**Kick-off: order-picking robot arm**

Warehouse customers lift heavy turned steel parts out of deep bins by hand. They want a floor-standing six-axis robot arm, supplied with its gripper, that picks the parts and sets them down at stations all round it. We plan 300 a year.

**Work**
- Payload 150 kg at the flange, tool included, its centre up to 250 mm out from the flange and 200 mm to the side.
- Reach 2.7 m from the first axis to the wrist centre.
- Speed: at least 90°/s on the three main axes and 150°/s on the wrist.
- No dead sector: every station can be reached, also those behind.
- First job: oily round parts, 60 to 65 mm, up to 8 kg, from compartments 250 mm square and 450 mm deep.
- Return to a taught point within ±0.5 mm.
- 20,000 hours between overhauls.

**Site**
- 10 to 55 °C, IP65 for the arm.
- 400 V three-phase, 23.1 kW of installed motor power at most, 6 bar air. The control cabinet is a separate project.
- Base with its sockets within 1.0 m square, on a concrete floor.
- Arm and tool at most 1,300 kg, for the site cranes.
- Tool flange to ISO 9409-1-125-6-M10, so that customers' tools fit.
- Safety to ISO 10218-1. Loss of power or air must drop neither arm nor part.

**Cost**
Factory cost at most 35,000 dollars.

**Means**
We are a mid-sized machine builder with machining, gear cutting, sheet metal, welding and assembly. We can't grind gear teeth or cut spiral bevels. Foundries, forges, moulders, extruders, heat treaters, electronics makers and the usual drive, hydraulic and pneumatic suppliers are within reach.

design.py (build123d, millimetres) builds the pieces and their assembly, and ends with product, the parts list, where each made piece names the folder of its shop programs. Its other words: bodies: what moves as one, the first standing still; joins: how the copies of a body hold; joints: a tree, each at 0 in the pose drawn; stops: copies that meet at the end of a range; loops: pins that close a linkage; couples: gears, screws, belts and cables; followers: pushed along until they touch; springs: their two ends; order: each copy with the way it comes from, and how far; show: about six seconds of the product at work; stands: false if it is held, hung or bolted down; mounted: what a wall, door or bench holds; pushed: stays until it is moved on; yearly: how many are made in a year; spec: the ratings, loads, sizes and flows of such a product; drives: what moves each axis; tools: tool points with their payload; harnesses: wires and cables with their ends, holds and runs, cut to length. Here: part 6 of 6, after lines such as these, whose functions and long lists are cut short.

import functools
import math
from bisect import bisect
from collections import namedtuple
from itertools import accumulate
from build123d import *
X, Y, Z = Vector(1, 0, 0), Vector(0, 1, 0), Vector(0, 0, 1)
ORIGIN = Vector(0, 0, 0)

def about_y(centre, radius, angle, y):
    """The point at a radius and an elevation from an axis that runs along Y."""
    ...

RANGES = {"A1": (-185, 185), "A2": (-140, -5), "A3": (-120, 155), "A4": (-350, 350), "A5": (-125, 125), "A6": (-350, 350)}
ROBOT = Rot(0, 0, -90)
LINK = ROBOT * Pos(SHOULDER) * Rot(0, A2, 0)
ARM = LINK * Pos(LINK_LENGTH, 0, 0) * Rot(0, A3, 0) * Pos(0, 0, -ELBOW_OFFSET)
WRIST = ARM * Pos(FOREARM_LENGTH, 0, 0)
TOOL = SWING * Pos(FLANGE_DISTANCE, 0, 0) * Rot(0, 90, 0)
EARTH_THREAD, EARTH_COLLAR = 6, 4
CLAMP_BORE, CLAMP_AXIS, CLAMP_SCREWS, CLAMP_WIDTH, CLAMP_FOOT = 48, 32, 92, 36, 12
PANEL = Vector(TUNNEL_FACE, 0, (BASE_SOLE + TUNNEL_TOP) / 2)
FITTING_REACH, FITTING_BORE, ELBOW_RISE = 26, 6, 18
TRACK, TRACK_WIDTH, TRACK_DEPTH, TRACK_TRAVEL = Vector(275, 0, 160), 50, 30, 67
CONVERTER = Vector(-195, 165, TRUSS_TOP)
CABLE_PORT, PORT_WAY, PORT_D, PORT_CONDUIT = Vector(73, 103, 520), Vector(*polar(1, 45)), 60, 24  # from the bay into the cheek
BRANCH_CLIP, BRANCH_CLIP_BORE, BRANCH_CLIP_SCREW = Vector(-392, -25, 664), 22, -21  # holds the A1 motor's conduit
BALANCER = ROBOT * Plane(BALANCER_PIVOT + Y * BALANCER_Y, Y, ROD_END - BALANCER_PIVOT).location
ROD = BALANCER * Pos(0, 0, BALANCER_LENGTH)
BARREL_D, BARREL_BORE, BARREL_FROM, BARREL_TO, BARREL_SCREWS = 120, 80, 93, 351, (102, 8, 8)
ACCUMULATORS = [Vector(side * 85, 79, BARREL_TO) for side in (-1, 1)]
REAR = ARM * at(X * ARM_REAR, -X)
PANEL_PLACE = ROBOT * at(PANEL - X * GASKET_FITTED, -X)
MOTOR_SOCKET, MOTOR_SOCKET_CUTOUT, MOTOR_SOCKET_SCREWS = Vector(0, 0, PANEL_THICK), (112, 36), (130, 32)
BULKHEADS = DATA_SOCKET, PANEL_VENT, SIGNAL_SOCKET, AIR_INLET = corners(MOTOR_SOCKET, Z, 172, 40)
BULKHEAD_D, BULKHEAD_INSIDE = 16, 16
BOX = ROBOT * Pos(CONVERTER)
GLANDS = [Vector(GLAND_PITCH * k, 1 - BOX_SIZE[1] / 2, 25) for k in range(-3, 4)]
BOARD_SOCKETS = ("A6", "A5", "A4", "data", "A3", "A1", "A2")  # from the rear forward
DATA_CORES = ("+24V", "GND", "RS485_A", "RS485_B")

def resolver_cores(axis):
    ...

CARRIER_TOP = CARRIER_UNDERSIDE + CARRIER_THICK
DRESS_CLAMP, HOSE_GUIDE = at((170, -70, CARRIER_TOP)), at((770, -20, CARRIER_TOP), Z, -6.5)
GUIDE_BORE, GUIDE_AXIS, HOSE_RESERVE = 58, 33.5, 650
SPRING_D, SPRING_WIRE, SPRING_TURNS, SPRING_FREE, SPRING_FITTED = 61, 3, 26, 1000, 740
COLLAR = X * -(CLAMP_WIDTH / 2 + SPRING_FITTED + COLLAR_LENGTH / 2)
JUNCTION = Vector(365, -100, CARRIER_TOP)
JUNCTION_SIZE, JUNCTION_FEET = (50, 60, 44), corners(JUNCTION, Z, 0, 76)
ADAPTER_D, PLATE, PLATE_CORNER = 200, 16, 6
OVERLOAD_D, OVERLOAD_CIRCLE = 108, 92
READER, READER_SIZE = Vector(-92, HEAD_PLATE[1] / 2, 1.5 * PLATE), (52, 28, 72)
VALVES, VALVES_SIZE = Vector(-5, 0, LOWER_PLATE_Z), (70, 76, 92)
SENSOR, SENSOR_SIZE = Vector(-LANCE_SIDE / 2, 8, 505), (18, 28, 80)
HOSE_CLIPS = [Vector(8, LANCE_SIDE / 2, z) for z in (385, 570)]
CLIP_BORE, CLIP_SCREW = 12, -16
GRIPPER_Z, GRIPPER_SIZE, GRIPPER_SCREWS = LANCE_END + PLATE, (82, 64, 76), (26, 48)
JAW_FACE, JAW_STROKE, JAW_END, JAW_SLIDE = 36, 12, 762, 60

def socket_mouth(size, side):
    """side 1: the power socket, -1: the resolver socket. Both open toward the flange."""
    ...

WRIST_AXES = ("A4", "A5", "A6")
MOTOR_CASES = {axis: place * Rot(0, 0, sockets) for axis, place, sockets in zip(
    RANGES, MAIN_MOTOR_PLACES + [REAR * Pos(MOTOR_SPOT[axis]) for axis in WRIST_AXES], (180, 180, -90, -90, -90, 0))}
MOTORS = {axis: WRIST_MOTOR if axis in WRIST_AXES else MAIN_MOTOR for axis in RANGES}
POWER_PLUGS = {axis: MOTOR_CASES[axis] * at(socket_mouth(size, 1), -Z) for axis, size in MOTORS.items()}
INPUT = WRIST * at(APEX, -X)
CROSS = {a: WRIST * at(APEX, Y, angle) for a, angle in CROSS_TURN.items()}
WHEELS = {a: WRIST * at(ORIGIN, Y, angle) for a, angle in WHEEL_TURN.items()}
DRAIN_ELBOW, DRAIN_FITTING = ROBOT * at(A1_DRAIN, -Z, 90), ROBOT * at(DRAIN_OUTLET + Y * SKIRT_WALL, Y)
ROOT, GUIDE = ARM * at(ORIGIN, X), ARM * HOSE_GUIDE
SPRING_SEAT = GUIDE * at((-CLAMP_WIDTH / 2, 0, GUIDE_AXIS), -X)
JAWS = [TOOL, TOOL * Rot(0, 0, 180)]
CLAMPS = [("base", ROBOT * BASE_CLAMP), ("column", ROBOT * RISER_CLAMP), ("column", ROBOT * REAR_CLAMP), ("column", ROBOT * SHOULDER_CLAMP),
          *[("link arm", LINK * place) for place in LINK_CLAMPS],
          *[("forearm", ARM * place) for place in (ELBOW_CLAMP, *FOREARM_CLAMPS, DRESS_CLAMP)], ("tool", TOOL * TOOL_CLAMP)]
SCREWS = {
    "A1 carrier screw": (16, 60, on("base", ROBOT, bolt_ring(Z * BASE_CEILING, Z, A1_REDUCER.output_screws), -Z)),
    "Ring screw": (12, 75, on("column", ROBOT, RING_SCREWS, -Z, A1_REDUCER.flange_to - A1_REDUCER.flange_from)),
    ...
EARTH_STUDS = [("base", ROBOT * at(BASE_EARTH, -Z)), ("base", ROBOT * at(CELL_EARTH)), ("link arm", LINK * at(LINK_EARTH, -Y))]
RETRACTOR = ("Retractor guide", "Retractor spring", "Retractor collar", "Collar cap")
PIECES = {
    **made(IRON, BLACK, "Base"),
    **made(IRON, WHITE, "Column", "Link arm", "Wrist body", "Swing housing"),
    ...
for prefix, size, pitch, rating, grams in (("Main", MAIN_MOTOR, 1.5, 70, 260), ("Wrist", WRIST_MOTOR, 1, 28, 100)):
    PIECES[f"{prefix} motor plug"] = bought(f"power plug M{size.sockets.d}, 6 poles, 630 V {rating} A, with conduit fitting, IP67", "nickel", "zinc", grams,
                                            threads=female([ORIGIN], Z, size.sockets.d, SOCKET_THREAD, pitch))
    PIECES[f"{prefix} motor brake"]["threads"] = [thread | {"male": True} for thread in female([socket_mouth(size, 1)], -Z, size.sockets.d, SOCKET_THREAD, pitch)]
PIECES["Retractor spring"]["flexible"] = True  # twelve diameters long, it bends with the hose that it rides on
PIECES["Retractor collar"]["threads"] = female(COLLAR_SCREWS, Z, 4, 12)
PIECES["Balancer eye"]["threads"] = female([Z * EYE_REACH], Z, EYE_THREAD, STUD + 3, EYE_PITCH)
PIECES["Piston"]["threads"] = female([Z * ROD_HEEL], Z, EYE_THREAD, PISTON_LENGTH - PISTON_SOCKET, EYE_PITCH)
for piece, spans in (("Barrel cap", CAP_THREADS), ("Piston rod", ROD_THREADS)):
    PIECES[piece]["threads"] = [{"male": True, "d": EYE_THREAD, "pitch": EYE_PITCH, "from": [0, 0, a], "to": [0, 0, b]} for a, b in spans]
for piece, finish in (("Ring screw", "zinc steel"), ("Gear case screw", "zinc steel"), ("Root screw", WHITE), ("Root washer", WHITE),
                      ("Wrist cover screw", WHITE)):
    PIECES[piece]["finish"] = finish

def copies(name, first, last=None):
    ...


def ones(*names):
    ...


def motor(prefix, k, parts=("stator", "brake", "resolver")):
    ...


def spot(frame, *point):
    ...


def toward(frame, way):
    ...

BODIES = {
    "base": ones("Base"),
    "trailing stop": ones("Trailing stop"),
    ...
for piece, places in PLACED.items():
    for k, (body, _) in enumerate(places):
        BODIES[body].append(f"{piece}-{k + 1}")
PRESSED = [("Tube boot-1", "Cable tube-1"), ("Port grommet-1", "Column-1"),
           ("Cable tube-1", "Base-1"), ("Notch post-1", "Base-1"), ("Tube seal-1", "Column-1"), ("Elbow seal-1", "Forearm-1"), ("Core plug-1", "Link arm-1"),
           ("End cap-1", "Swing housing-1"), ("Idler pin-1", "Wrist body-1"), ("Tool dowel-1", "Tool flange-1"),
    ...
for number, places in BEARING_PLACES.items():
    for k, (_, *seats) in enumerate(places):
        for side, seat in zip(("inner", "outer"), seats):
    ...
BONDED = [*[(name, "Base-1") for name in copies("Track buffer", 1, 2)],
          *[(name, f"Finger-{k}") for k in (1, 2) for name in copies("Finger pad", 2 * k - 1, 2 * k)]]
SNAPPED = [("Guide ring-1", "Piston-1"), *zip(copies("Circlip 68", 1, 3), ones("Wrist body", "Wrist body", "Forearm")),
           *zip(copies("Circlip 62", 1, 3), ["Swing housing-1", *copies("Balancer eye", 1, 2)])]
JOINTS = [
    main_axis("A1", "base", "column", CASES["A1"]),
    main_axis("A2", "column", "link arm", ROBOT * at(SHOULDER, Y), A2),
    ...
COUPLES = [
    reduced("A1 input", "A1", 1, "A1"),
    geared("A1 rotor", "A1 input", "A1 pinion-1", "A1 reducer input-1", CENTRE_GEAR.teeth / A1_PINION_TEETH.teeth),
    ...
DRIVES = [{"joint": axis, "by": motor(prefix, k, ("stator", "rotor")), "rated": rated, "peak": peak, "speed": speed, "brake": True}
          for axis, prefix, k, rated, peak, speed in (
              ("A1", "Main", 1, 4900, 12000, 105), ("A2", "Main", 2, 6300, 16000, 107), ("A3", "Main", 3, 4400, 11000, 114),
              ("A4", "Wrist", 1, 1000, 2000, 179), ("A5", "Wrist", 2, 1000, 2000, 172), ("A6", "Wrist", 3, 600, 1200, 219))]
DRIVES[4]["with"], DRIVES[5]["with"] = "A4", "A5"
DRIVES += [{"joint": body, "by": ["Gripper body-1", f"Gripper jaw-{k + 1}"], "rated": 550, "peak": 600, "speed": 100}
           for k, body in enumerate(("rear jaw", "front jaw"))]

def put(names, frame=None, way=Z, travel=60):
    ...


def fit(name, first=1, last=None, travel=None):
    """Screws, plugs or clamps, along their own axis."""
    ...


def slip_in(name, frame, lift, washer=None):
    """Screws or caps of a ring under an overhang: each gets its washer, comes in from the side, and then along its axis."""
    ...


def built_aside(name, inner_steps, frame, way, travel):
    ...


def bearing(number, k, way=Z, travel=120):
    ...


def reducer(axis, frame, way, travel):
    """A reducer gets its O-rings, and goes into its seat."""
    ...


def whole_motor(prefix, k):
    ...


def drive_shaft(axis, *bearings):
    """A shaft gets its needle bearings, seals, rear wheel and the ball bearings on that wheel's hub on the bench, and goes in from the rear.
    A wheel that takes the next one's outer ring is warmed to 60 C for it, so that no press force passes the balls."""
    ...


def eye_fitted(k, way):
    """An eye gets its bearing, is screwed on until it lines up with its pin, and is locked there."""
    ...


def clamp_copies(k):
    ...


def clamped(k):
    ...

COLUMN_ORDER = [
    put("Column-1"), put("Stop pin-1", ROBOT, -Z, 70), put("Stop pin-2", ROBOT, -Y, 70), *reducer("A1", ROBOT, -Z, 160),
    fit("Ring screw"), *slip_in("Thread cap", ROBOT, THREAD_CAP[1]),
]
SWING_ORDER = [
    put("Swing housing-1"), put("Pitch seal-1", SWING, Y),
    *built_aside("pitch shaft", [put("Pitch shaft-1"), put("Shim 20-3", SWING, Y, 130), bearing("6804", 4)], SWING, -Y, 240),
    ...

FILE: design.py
WRIST_ORDER = [
    put("Wrist body-1"), put("Idler pin-1", WRIST, Y), put("Wrist buffer-1", WRIST, Z), put("Wrist buffer-2", WRIST, -Z), fit("Taper plug", 5, 5),
    *built_aside("input bevels", [
        put("Input sleeve-1"), put("Shim 40-1", INPUT, Z, 70), bearing("6008", 1), bearing("6008", 2), put("Closing shim-1", INPUT),
        put("Circlip 40-1", INPUT), put("Bevel seal-1", INPUT, -Z),
        *built_aside("input bevel", [put("Input bevel-1"), put("Shim 20-1", INPUT), bearing("6904", 1), put("Bevel spacer-1", INPUT),
                                     bearing("6804", 1)], INPUT, -Z, 70)],
        INPUT, Z, 80),
    put("Circlip 68-2", INPUT), put("Sleeve seal-1", INPUT),
    *built_aside("cross bevels", [
        put("Cross sleeve-1"), put("Shim 40-2", WRIST, Y, 100), bearing("6008", 3), put("Bearing spacer-1", WRIST, Y, 80), bearing("6008", 4),
        put("Long key-1", CROSS["A5"], X, 10),
        *built_aside("cross shaft", [put("Cross shaft-1"), put("Shim 20-2", WRIST, Y, 130), bearing("6804", 2, travel=130)], WRIST, -Y, 130),
        bearing("6804", 3), put("Short key-1", CROSS["A6"], X, 10)], WRIST, Y, 100),
    put("Circlip 68-1", WRIST, Y),
    *reducer("A5", WRIST, Y, 70), fit("A5 case screw"),
    *built_aside("swing housing", SWING_ORDER, WRIST, -Y, 200), fit("A5 carrier screw"), fit("Gauge cartridge", 5, 5),
    *built_aside("A5 wheel", [put("A5 cheek wheel-1"), bearing("6804", 5)], WRIST, Y, 80), put("Short key-2", WHEELS["A6"], X, 10),
    put("A5 cheek pinion-1", WRIST, Y), put("Closing shim-2", WRIST, Y), put("Circlip 40-2", WRIST, Y),
    *built_aside("A5 idler", [put("Idler-1"), bearing("6002", 1, -Z), put("Circlip 32-1", WRIST, -Y)], WRIST, Y, 40),
    put("Idler spacer-1", WRIST, Y),
    *built_aside("A6 idler", [put("Idler-2"), bearing("6002", 2, -Z), put("Circlip 32-2", WRIST, -Y)], WRIST, Y, 40),
    put("Circlip 15-1", WRIST, Y),
    put(ones("A6 cheek pinion", "A6 cheek wheel"), WRIST, Y), put(copies("Shim 20", 4, 5), WRIST, Y), put(copies("Circlip 20", 1, 2), WRIST, Y),
    *built_aside("wrist root", [put("Wrist root-1"), *reducer("A4", ARM, -X, 70), fit("A4 case screw"), *[fit("Taper plug", k, k) for k in (3, 4)]],
                 ARM, -X, 60),
    fit("A4 carrier screw"),
]
BALANCER_ORDER = [
    put("Cylinder head-1"), put("Rod seal-1", BALANCER, -Z), put("Head seal-1", BALANCER, -Z), put("Rod bush-1", BALANCER), put("Rod wiper-1", BALANCER),
    *built_aside("piston", [put("Piston rod-1"), *[put(name, BALANCER, -Z) for name in ones("Piston bore seal", "Piston", "Piston seal", "Guide ring")]],
                 BALANCER, -Z, 170),
    put("Barrel-1", BALANCER, -Z, 270), fit("Head screw"), put("Barrel cap-1", BALANCER, -Z), fit("Cap screw"),
    *eye_fitted(1, -Z), *eye_fitted(2, Z), put("Breather-1", BALANCER, -Y), put("Bursting plug-1", BALANCER, -Z, 20),
    put(copies("Accumulator", 1, 2), BALANCER, -Z, 20), put("Pressure gauge-1", BALANCER, -X), fit("Screw plug", 5, 5),
    put("Filling valve-1", BALANCER, X), put("Pivot spacer-1", BALANCER, X),
]
CARRIER_ORDER = [
    put("Carrier plate-1"), *[step for k in range(7, len(CLAMPS)) for step in clamped(k)], put("Junction block-1", ARM), fit("Block screw", 1, 2),
    put(ones(*RETRACTOR), ARM), fit("Plate screw", 9, 11),
]
TOOL_ORDER = [
    put("Tool adapter-1", TOOL),
    *built_aside("tool frame", [
        put("Upper plate-1"), put("Hose tab-1", TOOL, X), fit("Bracket screw", 7, 8), *clamped(len(CLAMPS)),
        put(copies("Clamp nut", 5, 6), TOOL, -X, 15), put(copies("Head post", 1, 4), TOOL), fit("Post screw", 1, 4),
        put(ones("Code reader", "Reader lens"), TOOL, Y), fit("Reader screw")], TOOL, Z, 40),
    fit("Tool screw"),
    *built_aside("tool deck", [
        put("Lower plate-1"), put("Overload unit-1", TOOL), fit("Overload screw", 1, 4),
        put(ones("Valve terminal", "Pressure block"), TOOL, -Z), fit("Block screw", 3, 4), fit("Inlet screw")], TOOL, Z, 100),
    fit("Post screw", 5, 8),
    *built_aside("lance", [
        put("Lance-1"), put("Lance plate-1", TOOL, -Z), fit("Lance screw", 1, 4)], TOOL, Z, 40),
    fit("Overload screw", 5, 8), put("Part sensor-1", TOOL, -X), fit("Sensor screw"),
    put(copies("Hose clip", 1, len(HOSE_CLIPS)), TOOL, Y), fit("Clip screw", 1, 2),
    put("Gripper plate-1", TOOL), fit("Lance screw", 5, 8), put(["Gripper body-1", *copies("Gripper jaw", 1, 2)], TOOL), fit("Gripper screw", travel=80),
    *[step for k, jaw_place in enumerate(JAWS, 1) for step in (
        *built_aside(f"finger {k}", [put(f"Finger-{k}"), put(copies("Finger pad", 2 * k - 1, 2 * k), jaw_place, -X)], jaw_place, X, 60),
        fit("Finger screw", 4 * k - 3, 4 * k))],
]
ORDER = [
    put("Base-1"), *built_aside("cable tube", [put("Cable tube-1"), fit("Tube foot seal", travel=270)], ROBOT, -Z, 420),
    put("Drain elbow-1", DRAIN_ELBOW), put("Drain fitting-1", DRAIN_FITTING), put("Drain plug-1", ROBOT, -Y),
    fit("Earth stud", 1, 1), fit("Earth stud", 2, 2), *clamped(1),
    put([*ones("Trailing stop", "Notch post"), *copies("Track buffer", 1, 2)], ROBOT), put("Track cover-1", ROBOT), fit("Carrier screw", 5, travel=30),
    *built_aside("column", COLUMN_ORDER, ROBOT, Z, 250), fit("A1 carrier screw"),
    put("Tube seal-1", ROBOT), put("Tube boot-1", ROBOT), put("Port grommet-1", ROBOT, PORT_WAY), fit("Screw plug", 1, 1), fit("Screw plug", 2, 3),
    fit("Gauge cartridge", 1, 1), fit("Gauge cartridge", 2, 2), fit("Main flange seal", 1, 1), fit("Main flange seal", 2, 2),
    *built_aside("A1 motor", [put(whole_motor("Main", 1)), put("A1 pinion-1", ROBOT, -Z), fit("Set screw", 1, 1)], ROBOT, Z, 480),
    fit("Main motor screw", 1, 4),
    *reducer("A2", ROBOT, -Y, 90), fit("A2 case screw"), put("Stop buffer-1", ROBOT, -Y),
    put("Link arm-1", ROBOT, -Y, 120), fit("A2 carrier screw"), put("Core plug-1", ROBOT, Y), fit("Gauge cartridge", 3, 3),
    put(whole_motor("Main", 2), ROBOT, Y, 280), fit("Main motor screw", 5, 8), fit("Earth stud", 3, 3),
    *built_aside("forearm", [
        put("Forearm-1"), put("Elbow seal-1", ARM, -Y), *reducer("A3", ARM, -Y, 100), fit("A3 case screw"),
        put("Stop pin-3", ARM, -Y, 70), put("Stop buffer-2", ARM, -Y), put(ones("Case dowel", "Case diamond pin", "Shaft seal"), REAR),
        bearing("6909", 1, travel=220), put("Circlip 68-3", ARM, X, 220), put("Case diamond pin-2", ARM, X),
        *[fit("Taper plug", k, k) for k in (1, 2)], fit("Taper plug", 6), fit("Screw plug", 4, 4)], ARM, Y, 60),
    fit("A3 carrier screw"), put(ones("Shoulder cover", "Elbow cover"), ROBOT, -Y), fit("Link cover screw"),
    fit("Main flange seal", 3, 3),
    *built_aside("A3 motor", [put(whole_motor("Main", 3)), put("Elbow shaft-1", ARM, -Y), fit("Set screw", 5, 5)], ARM, Y, 230),
    fit("Main motor screw", 9, 12),
    *drive_shaft("A4", bearing("6812", 1, -Z, 1100)), *drive_shaft("A5", bearing("6808", 1, -Z, 1170)),
    *drive_shaft("A6", bearing("6805", 1, -Z, 1210), bearing("6805", 2)),
    put("Gear case-1", REAR, Z, 80), fit("Gear case screw", travel=100), fit("Oil plug", 3, 4),
    *built_aside("seal plate", [put("Seal plate-1"), put("Shaft seal-2", ARM, X), put("Plate seal-1", ARM, -X)], ARM, X, 130),
    fit("Root seal", travel=100), *built_aside("wrist", WRIST_ORDER, ARM, X, 110),
    *slip_in("Root screw", ROOT, SCREWS["Root screw"][1] + 1, "Root washer"), fit("Gauge cartridge", 4, 4),
    put("Wrist gasket-1", WRIST, Y), put("Wrist cover-1", WRIST, Y), fit("Wrist cover screw", travel=60), fit("Oil plug", 1, 2),
    *[step for k, axis in enumerate(WRIST_AXES) for step in (
        fit("Wrist flange seal", k + 1, k + 1),
        *built_aside(f"{axis} motor", [put(whole_motor("Wrist", k + 1)), put(f"{axis} motor pinion-1", REAR, -Z), fit("Set screw", k + 2, k + 2)], REAR, Z, 90),
        fit("Wrist motor screw", 4 * k + 1, 4 * k + 4))],
    {"group": "counterbalance", "steps": BALANCER_ORDER},
    {"put": ["@counterbalance"], "turn": {"at": spot(ROD, ORIGIN), "axis": toward(ROBOT, Y), "angle": 14},
     "path": [toward(ROBOT, Vector(-110, 0, 25)), toward(ROBOT, -Y * 300)]},
    put(copies("Balancer pin", 1, 2), ROBOT, -Y, 130), fit("Pin screw"),
    put("Riser bracket-1", ROBOT), fit("Bracket screw", 1, 2), *clamped(2), put(copies("Clamp nut", 1, 2), ROBOT, Y, 15), *clamped(3),
    put("Branch clip-1", ROBOT, -X), fit("Clip screw", 3, 3),
    put("Outrigger-1", ROBOT, -Y), fit("Bracket screw", 3, 4), *clamped(4), put(copies("Clamp nut", 3, 4), ROBOT, -Z, 15), *clamped(5), *clamped(6),
    put("Carrier strut-1", ARM), fit("Bracket screw", 5, 6), *built_aside("hose carrier", CARRIER_ORDER, ARM, Z, 100),
    fit("Carrier screw", 1, 4, 30), fit("Strut screw"),
    *built_aside("converter box", [put("Converter box-1"), *[put(name, BOX, -Y) for name in copies("Gland", 1, len(GLANDS))]], ROBOT, Z, 100),
    fit("Box screw"), put("Converter board-1", BOX), fit("Board screw"), *[fit("Main motor plug", k, k) for k in (1, 2, 3)],
    *[{"put": [f"Wrist motor plug-{k}"], "path": [toward(ARM, X * 12), toward(ARM, side * 400)]} for k, side in enumerate((-Y, -Y, Y), 1)],
    put("Panel gasket-1", PANEL_PLACE),
    *built_aside("panel", [
        put("Connector panel-1"), put([*ones("Motor socket", "Air bulkhead", "Panel vent"), *copies("Signal socket", 1, 2)], PANEL_PLACE),
        fit("Socket screw"), put([*copies("Panel nut", 1, len(BULKHEADS)), *copies("Socket nut", 1, 4)], PANEL_PLACE, -Z)], PANEL_PLACE, Z, 60),
    fit("Panel screw"), put("Tray gasket-1", ROBOT, -Z), put("Harness tray-1", ROBOT, -Z), fit("Tray screw"),
    *TOOL_ORDER, fit("Collar screw"),
    put("Converter gasket-1", BOX, Z, 20), put("Converter lid-1", BOX, Z, 20), fit("Lid screw"),
    put(copies("Hood spacer", 1, 8), ARM), put(ones("Junction hood", "Guide hood"), ARM, Z, 100), fit("Hood screw"),
]

# ---------------------------------------------------------------- wiring
# The cabinet (400 V three-phase, six servo channels, brake outputs, stop circuit) is left out; its cables plug into the base.
#   Motor socket: for each axis three phases of 400 V, earth, and the brake's 24 V, 1 A. At their rated torques A1 to A3 take 18, 22
#     and 16 A, and up to 58 A for the half second of a start: each has a 40 A module. A4 to A6 take 6.7 A, on the two 16 A modules.
#     The twelve brake wires have the 10 A module.
#     These are single fine-stranded wires, loose in the conduit: A1 twists them 300 degrees a metre, and they bear 700.
#     Each motor's branch goes on in a conduit of its own, from the clamp's insert into the sealed fitting of its plug.
#     The cabinet fuses them; its stop circuit cuts phases and brake supply, and the brakes close.
#     Base and link arm have earth wires of their own; column and forearm are earthed through their motors' bare flanges.
#   Data socket: 24 V, 0.25 A for the converter board, and RS-485. The board feeds each resolver and winding sensor by its own cable.
#   Signal socket: 24 V, 0.5 A and the fieldbus for the valve terminal, which feeds part sensor, overload switch and code reader.
#     The reader is triggered on pin 2, and sends its code by IO-Link on pin 4.
#   Air bulkhead: 6 bar for the valve terminal, whose two hoses open and close the gripper.

COLOURS = ("white", "brown", "green", "yellow", "grey", "pink", "blue", "red")
TOOL_CORES = ("TOOL_24V", "TOOL_0V", "BUS_A", "BUS_B")
ROUND_PINS = {"1": "brown", "3": "blue", "2": "white", "4": "black"}  # M8 and M12 to IEC 61076-2: 24 V, 0 V and the signals; M8 lacks pin 2
CONDUIT, WIDE_CONDUIT, MAIN_BRANCH, A2_BRANCH, WRIST_BRANCH = (f"conduit {bore}" for bore in (40, 42, 16, 18, 12))
MOTOR_WIRES = {"A1": (6, 18), "A2": (10, 22), "A3": (6, 16), **dict.fromkeys(WRIST_AXES, (1.5, 6.7))}  # mm2 and amps


def end(copy, by, frame, point, way, **more):
    return {"on": copy, "by": by, "at": spot(frame, point), "out": toward(frame, way), **more}


def clamp_hold(k):
    place = CLAMPS[k - 1][1]
    return {"by": clamp_copies(k)[0], "at": spot(place, Z * CLAMP_AXIS), "along": toward(place, X)}


def led(start, length, frame, points, stop, cover=None):
    via = [start, length, *[spot(frame, *point) for point in points], stop]
    return {"via": via, "cover": cover} if cover else via


def signal_cable(start, stop, nets, size=0.25, amps=0.1):
    """A lead with an M8 or M12 plug takes the standard's pins and colours; a board's pins, and a resolver's, go by the cores' order."""
    in_order = {str(k + 1): COLOURS[k] for k in range(len(nets))}
    pins = in_order if len(nets) > 4 else {pin: colour for pin, colour in ROUND_PINS.items() if len(nets) == 4 or pin != "2"}
    far_pins = in_order if stop.endswith("board") else pins
    return {"kind": f"{len(nets)}x{size} {'green' if len(nets) > 4 else 'black'} screened robot cable", "from": start, "to": stop,
            "cores": [[net, pin, far, pins[pin], amps if k < 2 else 0.02] for k, (net, pin, far) in enumerate(zip(nets, pins, far_pins))]}


def motor_wires(k, axis):
    (size, amps), module = MOTOR_WIRES[axis], "wrist motors" if axis in WRIST_AXES else "main motors"
    power = (("U", 1, "black", amps), ("V", 2, "brown", amps), ("W", 6, "grey", amps), ("PE", 3, "green-yellow", 0))
    return [*[[f"{axis}_{net}", f"{module}.{4 * (k % 3) + n}", f"{axis} power.{pin}", f"{size} mm2 {colour} flex 600 V", load]
              for n, (net, pin, colour, load) in enumerate(power, 1)],
            *[[f"{axis}_{net}", f"brakes.{2 * k + n}", f"{axis} power.{pin}", f"0.75 mm2 {colour} flex 600 V", 1]
              for n, (net, pin, colour) in enumerate((("BRAKE+", 4, "red"), ("BRAKE-", 5, "blue")), 1)]]


def contacts(x, columns, rows, pitch, amps, mm2):
    """Crimp contacts of one kind in the back of the motor socket, numbered column by column."""
    centre = MOTOR_SOCKET + Vector(x, 0, -BULKHEAD_INSIDE)
    pins = {str(k): spot(PANEL_PLACE, centre + place.position) for k, place in enumerate(GridLocations(*pitch, columns, rows), 1)}
    return end("Motor socket-1", "ferrule", PANEL_PLACE, centre, -Z, pins=pins, amps=amps, mm2=mm2)


def hose(start, stop, d=8):
    return {"kind": f"blue PU hose {d}x{d - 2}", "d": d, "from": start, "to": stop}


def junction_port(side, y):
    return JUNCTION + Vector(side * JUNCTION_SIZE[0] / 2, y, CLAMP_AXIS)


ARM_ENDS = {name: end(copy, by, PANEL_PLACE, point - Z * BULKHEAD_INSIDE, -Z, **more) for name, copy, by, point, more in (
    ("data", "Signal socket-1", "M12 4", DATA_SOCKET, {"keyed": "B-coded"}),
    ("signal", "Signal socket-2", "M12 4", SIGNAL_SOCKET, {"keyed": "A-coded"}), ("air", "Air bulkhead-1", "fitting", AIR_INLET, {}))}
SOCKET_ENDS = {"main motors": contacts(-22, 6, 2, (7.3, 14), 40, 10), "wrist motors": contacts(15, 4, 3, (7.3, 9), 16, 4),
               "brakes": contacts(37, 3, 4, (4.5, 6), 10, 2.5), "frame earth": contacts(-50, 1, 2, (0, 14), 40, 10)}
ARM_ENDS |= SOCKET_ENDS
ARM_ENDS |= {f"{name} board": {"board": "Converter board-1", "ref": f"J{k + 1}", "fitted_in_place": True, "keyed": "each behind its own gland"}
             for k, name in enumerate(BOARD_SOCKETS)}
for k, (axis, size) in enumerate(MOTORS.items()):
    brake, power_plug = motor("Wrist" if axis in WRIST_AXES else "Main", k % 3 + 1, ("brake", "plug"))
    marked = {"keyed": "by length and label", "fitted_in_place": True}
    ARM_ENDS[f"{axis} power"] = end(brake, f"M{size.sockets.d} 6", POWER_PLUGS[axis], Z * size.sockets.reach, Z, drawn=power_plug, **marked)
    ARM_ENDS[f"{axis} resolver"] = end(brake, "M17 8", MOTOR_CASES[axis], socket_mouth(size, -1), -Z, **marked)
ARM_ENDS |= {name: end("Junction block-1", by, ARM, junction_port(1, y), X) for name, by, y in (("tool signal", "M12 4", 14), ("tool air", "fitting", -14))}
ARM_ENDS |= {name: end(f"Earth stud-{k}", "ring M6", EARTH_STUDS[k - 1][1], Z * EARTH_COLLAR, -X, row=toward(EARTH_STUDS[k - 1][1], Z))
             for name, k in (("base earth", 1), ("link earth", 3))}
ARM_HOLDS = {name: clamp_hold(k + 1) for k, name in enumerate(
    ("base", "riser", "beam", "outrigger", "lower link", "upper link", "elbow", "carrier", "tail"))}
ARM_HOLDS |= {f"{name} gland": {"by": f"Gland-{k + 1}", "at": spot(BOX, GLANDS[k] - Y * 6), "along": toward(BOX, Y)} for k, name in enumerate(BOARD_SOCKETS)}
ARM_HOLDS |= {name: {**by, "at": spot(ROBOT, point), "along": toward(ROBOT, way)} for name, by, point, way in (
    ("motors", {}, PANEL + X * 110, X), ("cross bar", {"by": "Branch clip-1"}, BRANCH_CLIP - X * (BRANCH_CLIP_BORE / 2 + 2), Z),
    ("truss", {"tie": "Column-1"}, Vector(-280, 107, 550), about_y(ORIGIN, 1, -45, 0)), ("port", {"by": "Port grommet-1"}, CABLE_PORT, PORT_WAY))}
SERVICE_LOOP = [(-225, -15, 60), (-160, 30, 55), (-205, 110, 75)]  # lets the wired panel come 150 out
ARM_RUNS = [
    *[[name, length, "motors"] for name, length in zip(SOCKET_ENDS, (100, 100, 110, 115))], led("motors", 365, ROBOT, SERVICE_LOOP, "base", "ties"),
    *[led(name, length, ROBOT, SERVICE_LOOP, "base") for name, length in (("data", 440), ("signal", 440), ("air", 480))],
    led("base", 1200, ROBOT, [(-40, 235, 80), (80, 205, 65), (125, 100, 48), (60, 25, 50), (10, 3, 100), (0, 0, 200), (0, 0, 500)], "riser", WIDE_CONDUIT),
    led("riser", 450, ROBOT, [(-35, 0, 865), (-130, -5, 885), (-250, -15, 815)], "beam", WIDE_CONDUIT),
    led("beam", 920, ROBOT, [(-480, -90, 750), (-440, -290, 560), (-270, -380, 445)], "outrigger", CONDUIT),
    led("outrigger", 1090, ROBOT, [(120, -386, 405), (310, -384, 455), (430, -380, 600), (430, -378, 830)], "lower link", CONDUIT),
    led("lower link", 361, LINK, [], "upper link", CONDUIT),
    led("upper link", 1110, ARM, [(-10, -440, -60), (90, -540, 120), (310, -420, 184)], "elbow", CONDUIT),
    led("elbow", 387, ARM, [(365, -60, 184), (330, 28, 184)], "carrier", CONDUIT),
    led("carrier", 391, ARM, [], "tail", CONDUIT),
    led("beam", 175, ROBOT, [(-412, -22, 760)], "cross bar", MAIN_BRANCH), led("cross bar", 325, ROBOT, [(-407, -25, 550), (-342, -25, 485)], "A1 power", MAIN_BRANCH),
    led("beam", 510, ROBOT, [(-425, 0, 720), (-395, 25, 550), (-325, 25, 510)], "A1 resolver"),
    led("beam", 400, ROBOT, [(-440, 25, 745), (-385, 92, 650)], "truss", A2_BRANCH),
    led("truss", 400, ROBOT, [(-165, 104, 505), (-60, 95, 515), (15, 68, 520)], "port", A2_BRANCH),
    led("port", 325, ROBOT, [(160, 150, 555), (222, 150, 665)], "A2 power", A2_BRANCH), led("port", 290, ROBOT, [(140, 160, 535), (230, 200, 630)], "A2 resolver"),
    led("data gland", 350, ROBOT, [(-170, 5, 760), (-70, 0, 830)], "riser"),
    *[led(f"{name} gland", 160 + 25 * k, ROBOT, [(CONVERTER.X + GLANDS[k].X - 14, 22, 750)], "beam")
      for k, name in enumerate(BOARD_SOCKETS) if name != "data"],
    *[[f"{name} board", 68, f"{name} gland"] for name in BOARD_SOCKETS],
    led("carrier", 325, ARM, [(70, 120, 168)], "A3 power", MAIN_BRANCH), led("carrier", 365, ARM, [(40, 120, 172)], "A3 resolver"),
    led("tail", 295, ARM, [(-255, 35, 178), (-285, -55, 120)], "A4 power", WRIST_BRANCH), led("tail", 300, ARM, [(-260, 35, 174), (-295, -35, 120)], "A4 resolver"),
    led("tail", 183, ARM, [], "A5 power", WRIST_BRANCH), ["tail", 195, "A5 resolver"],
    led("tail", 400, ARM, [(-272, 100, 145), (-285, 116, -10)], "A6 power", WRIST_BRANCH), led("tail", 350, ARM, [(-282, 100, 145), (-305, 116, 10)], "A6 resolver"),
    led("elbow", 325, ARM, [(400, -130, 184), (470, -92, 186), (508, -86, 222), (475, -86, 256)], "tool signal"),
    led("elbow", 300, ARM, [(400, -140, 184), (450, -118, 188), (484, -114, 222), (450, -114, 256)], "tool air"),
    ["motors", 225, "base earth"], ["lower link", 155, "link earth"],
]
ARM_WIRES = [*[wire for k, axis in enumerate(RANGES) for wire in motor_wires(k, axis)],
             *[["PE", f"frame earth.{pin}", f"{name} earth.1", "6 mm2 green-yellow flex"] for pin, name in enumerate(("base", "link"), 1)]]
ARM_CABLES = [*[signal_cable(f"{axis} board", f"{axis} resolver", resolver_cores(axis), 0.14, 0.03) for axis in RANGES],
              signal_cable("data", "data board", DATA_CORES, amps=0.25), signal_cable("signal", "tool signal", TOOL_CORES, amps=0.5), hose("air", "tool air")]


def valve_port(by, way, across, height):
    reach = abs(way.X) * VALVES_SIZE[0] / 2 + abs(way.Y) * VALVES_SIZE[1] / 2
    return end("Valve terminal-1", by, TOOL, VALVES + way * reach + Z.cross(way) * across - Z * height, way, keyed="by label")


def sensor_lead(name, port, socket, length, points, signals=("",)):
    return {"name": name, "after": "Finger screw-8", "ends": {"terminal": port, "unit": socket | {"keyed": "by length and label"}},
            "runs": [led("terminal", length, TOOL, points, "unit")],
            "cables": [signal_cable("terminal", "unit", (*TOOL_CORES[:2], *[name.upper().replace(" ", "_") + signal for signal in signals]), 0.14)]}


# The reserve covers the ranges of the wrist axes. Within 20 degrees of either stop of A5, A6 can turn the tool head so that it
# traps the hose against the wrist root: the cell's programs have to keep out of those poses.
HOSE_LOOP = [(x, y, CARRIER_TOP + GUIDE_AXIS) for x, y in ((30, -125), (-120, -190), (-400, -195), (-545, -50), (-400, 88), (-220, 82))]
HOSE_WAY = [*[tuple((HOSE_GUIDE * Pos(x, 0, GUIDE_AXIS)).position) for x in (-380, 0)],
            (880, -65, 225), (950, -165, 130), (980, -210, 20), (1005, -160, -85), (1045, -40, -140), (1080, 60, -190)]
HARNESSES = [
    {"name": "Arm", "after": "Board screw-6", "ends": ARM_ENDS, "holds": ARM_HOLDS, "runs": ARM_RUNS, "wires": ARM_WIRES, "cables": ARM_CABLES},
    {"name": "Oil drain", "after": "A1 carrier screw-16",
     "ends": {"gear": end("Drain elbow-1", "fitting", DRAIN_ELBOW, Vector(FITTING_REACH, 0, ELBOW_RISE), X),
              "outlet": end("Drain fitting-1", "fitting", DRAIN_FITTING, Z * FITTING_REACH, Z)},
     "runs": [["gear", 206, "outlet"]], "cables": [hose("gear", "outlet", 12)]},
    {"name": "Dress pack", "after": "Finger screw-8",
     "ends": {"signal": end("Junction block-1", "M12 4", ARM, junction_port(-1, 14), -X), "air": end("Junction block-1", "fitting", ARM, junction_port(-1, -14), -X),
              "bus": valve_port("M12 4", X, 22, 30), "supply": valve_port("fitting", X, 0, 20)},
     "holds": {"rear": clamp_hold(10), "tool": clamp_hold(11),
               "collar": {"by": "Retractor collar-1", "at": spot(GUIDE, COLLAR + Z * GUIDE_AXIS), "along": toward(GUIDE, X)}},
     "runs": [["signal", 130, "rear"], ["air", 175, "rear"],
              led("rear", 1420, ARM, HOSE_LOOP, "collar", CONDUIT), led("collar", 1640, ARM, HOSE_WAY, "tool", CONDUIT),
              led("tool", 205, TOOL, [(160, 75, 128), (130, 30, 150)], "bus"), led("tool", 290, TOOL, [(172, 75, 140), (140, 10, 162)], "supply")],
     "cables": [signal_cable("signal", "bus", TOOL_CORES, amps=0.5), hose("air", "supply")]},
    {"name": "Gripper hoses", "after": "Finger screw-8",
     "ends": {"open valve": valve_port("fitting", Y, -26, 26), "close valve": valve_port("fitting", Y, -14, 26),
              **{name: end("Gripper body-1", "fitting", TOOL, Vector(x, GRIPPER_SIZE[1] / 2, GRIPPER_Z + 36), Y) for name, x in (("open", 16), ("close", 0))}},
     "holds": {name: {"by": f"Hose clip-{k + 1}", "at": spot(TOOL, HOSE_CLIPS[k] + Y * (CLIP_BORE / 2 + 2)), "along": toward(TOOL, Z)}
               for k, name in enumerate(("upper", "lower"))},
     "runs": [*[led(name, 310, TOOL, [(x, 105, 175), (x, 105, 250), (x, 78, 315)], "upper") for name, x in (("open valve", 20), ("close valve", 6))],
              ["upper", 186, "lower"], *[led("lower", 155, TOOL, [(x, 72, 655)], name) for name, x in (("open", 16), ("close", 0))]],
     "cables": [hose("open valve", "open", 6), hose("close valve", "close", 6)]},
    sensor_lead("Part sensor", valve_port("M8 3", -X, -8, 26), end("Part sensor-1", "M8 3", TOOL, SENSOR - Vector(SENSOR_SIZE[0], 0, SENSOR_SIZE[2]) / 2, -Z),
                370, [(-135, 8, 180), (-135, 8, 290), (-70, 8, 385)]),
    sensor_lead("Overload switch", valve_port("M8 3", -X, 14, 26), end("Overload unit-1", "M8 3", TOOL, Vector(-OVERLOAD_D / 2, 0, 240), -X),
                200, [(-125, -14, 165), (-150, -8, 200), (-125, 0, 236)]),
    sensor_lead("Code reader", valve_port("M12 4", -X, -26, 26),
                end("Code reader-1", "M12 4", TOOL, READER + Vector(0, READER_SIZE[1] / 2, READER_SIZE[2] - PLATE / 2), Z),
                250, [(-135, 35, 160), (-160, 80, 168), (-125, 118, 172)], ("_TRIGGER", "_IO_LINK")),
]


def plumb(a1, a2, a3):
    return {"A1": a1, "A2": a2, "A3": a3, "A5": -a2 - a3}


def grip(stroke):
    return {"move": {"rear jaw": stroke, "front jaw": stroke}, "seconds": 0.3}

product = {
    "name": "Six-axis order-picking robot arm",
    "yearly": 300,
    "pieces": PIECES,
    "bodies": BODIES,
    "joins": [[*pair, kind] for kind, pairs in (("press", PRESSED), ("glue", BONDED), ("snap", SNAPPED)) for pair in pairs],
    "joints": JOINTS,
    "loops": [{"between": ["rod", "link arm"], "at": spot(ROD, ORIGIN), "axis": toward(ROBOT, Y)}],
    "couples": COUPLES,
    "stops": [*[{"joint": "trailing stop", "at": side * TRACK_TRAVEL, "between": ["Trailing stop-1", f"Track buffer-{k}"]} for k, side in ((1, -1), (2, 1))],
              *[{"joint": "collar", "at": travel, "between": ones("Retractor collar", "Retractor guide")} for travel in (0, HOSE_RESERVE)]],
    "followers": [{"joint": "trailing stop", "between": ones("Trailing stop", "Stop pin"), "pushed": True}],
    "springs": [{"copy": "Retractor spring-1", "from": ["forearm", spot(SPRING_SEAT, ORIGIN)], "to": ["collar", spot(SPRING_SEAT, Z * SPRING_FITTED)]}],
    "drives": DRIVES,
    "tools": [{"on": "Tool flange-1", "at": spot(TOOL, ORIGIN), "payload_kg": 150}],
    "harnesses": HARNESSES,
    "order": ORDER,
    "show": [{"move": {"A6": -90}, "seconds": 0.5}, {"move": plumb(0, 7, 2), "seconds": 0.7}, grip(JAW_STROKE),
             {"move": plumb(0, -18, -6), "seconds": 0.8}, {"move": {"A1": 40, "A4": 120}, "seconds": 0.9},
             {"move": {"A1": 80, "A4": 0}, "seconds": 0.9}, {"move": plumb(80, -8, 20), "seconds": 0.7}, grip(0),
             {"move": plumb(0, 0, 0), "seconds": 1.1}, {"move": {"A6": 0}, "seconds": 0.5}],
    "stands": False,
    "mounted": ["Base-1"],
    "spec": {"grams": 1100000, "volts": 400, "watts": 23100, "ip": 65, "celsius": [10, 55], "ambient": 55,
             "mates": [["Tool flange-1", "PCD 125"]],
             "flows": [{"of": "oil", "bar": 160, "in": spot(BALANCER, 0, 33, BARREL_TO), "out": spot(BALANCER, ACCUMULATORS[0] + Z * 16), "bore": 7}],
             "loads": [{"on": "Tool flange-1", "newtons": 1500, "way": [0, 0, -1]}, {"in": "Barrel-1", "bar": 160}]},
}
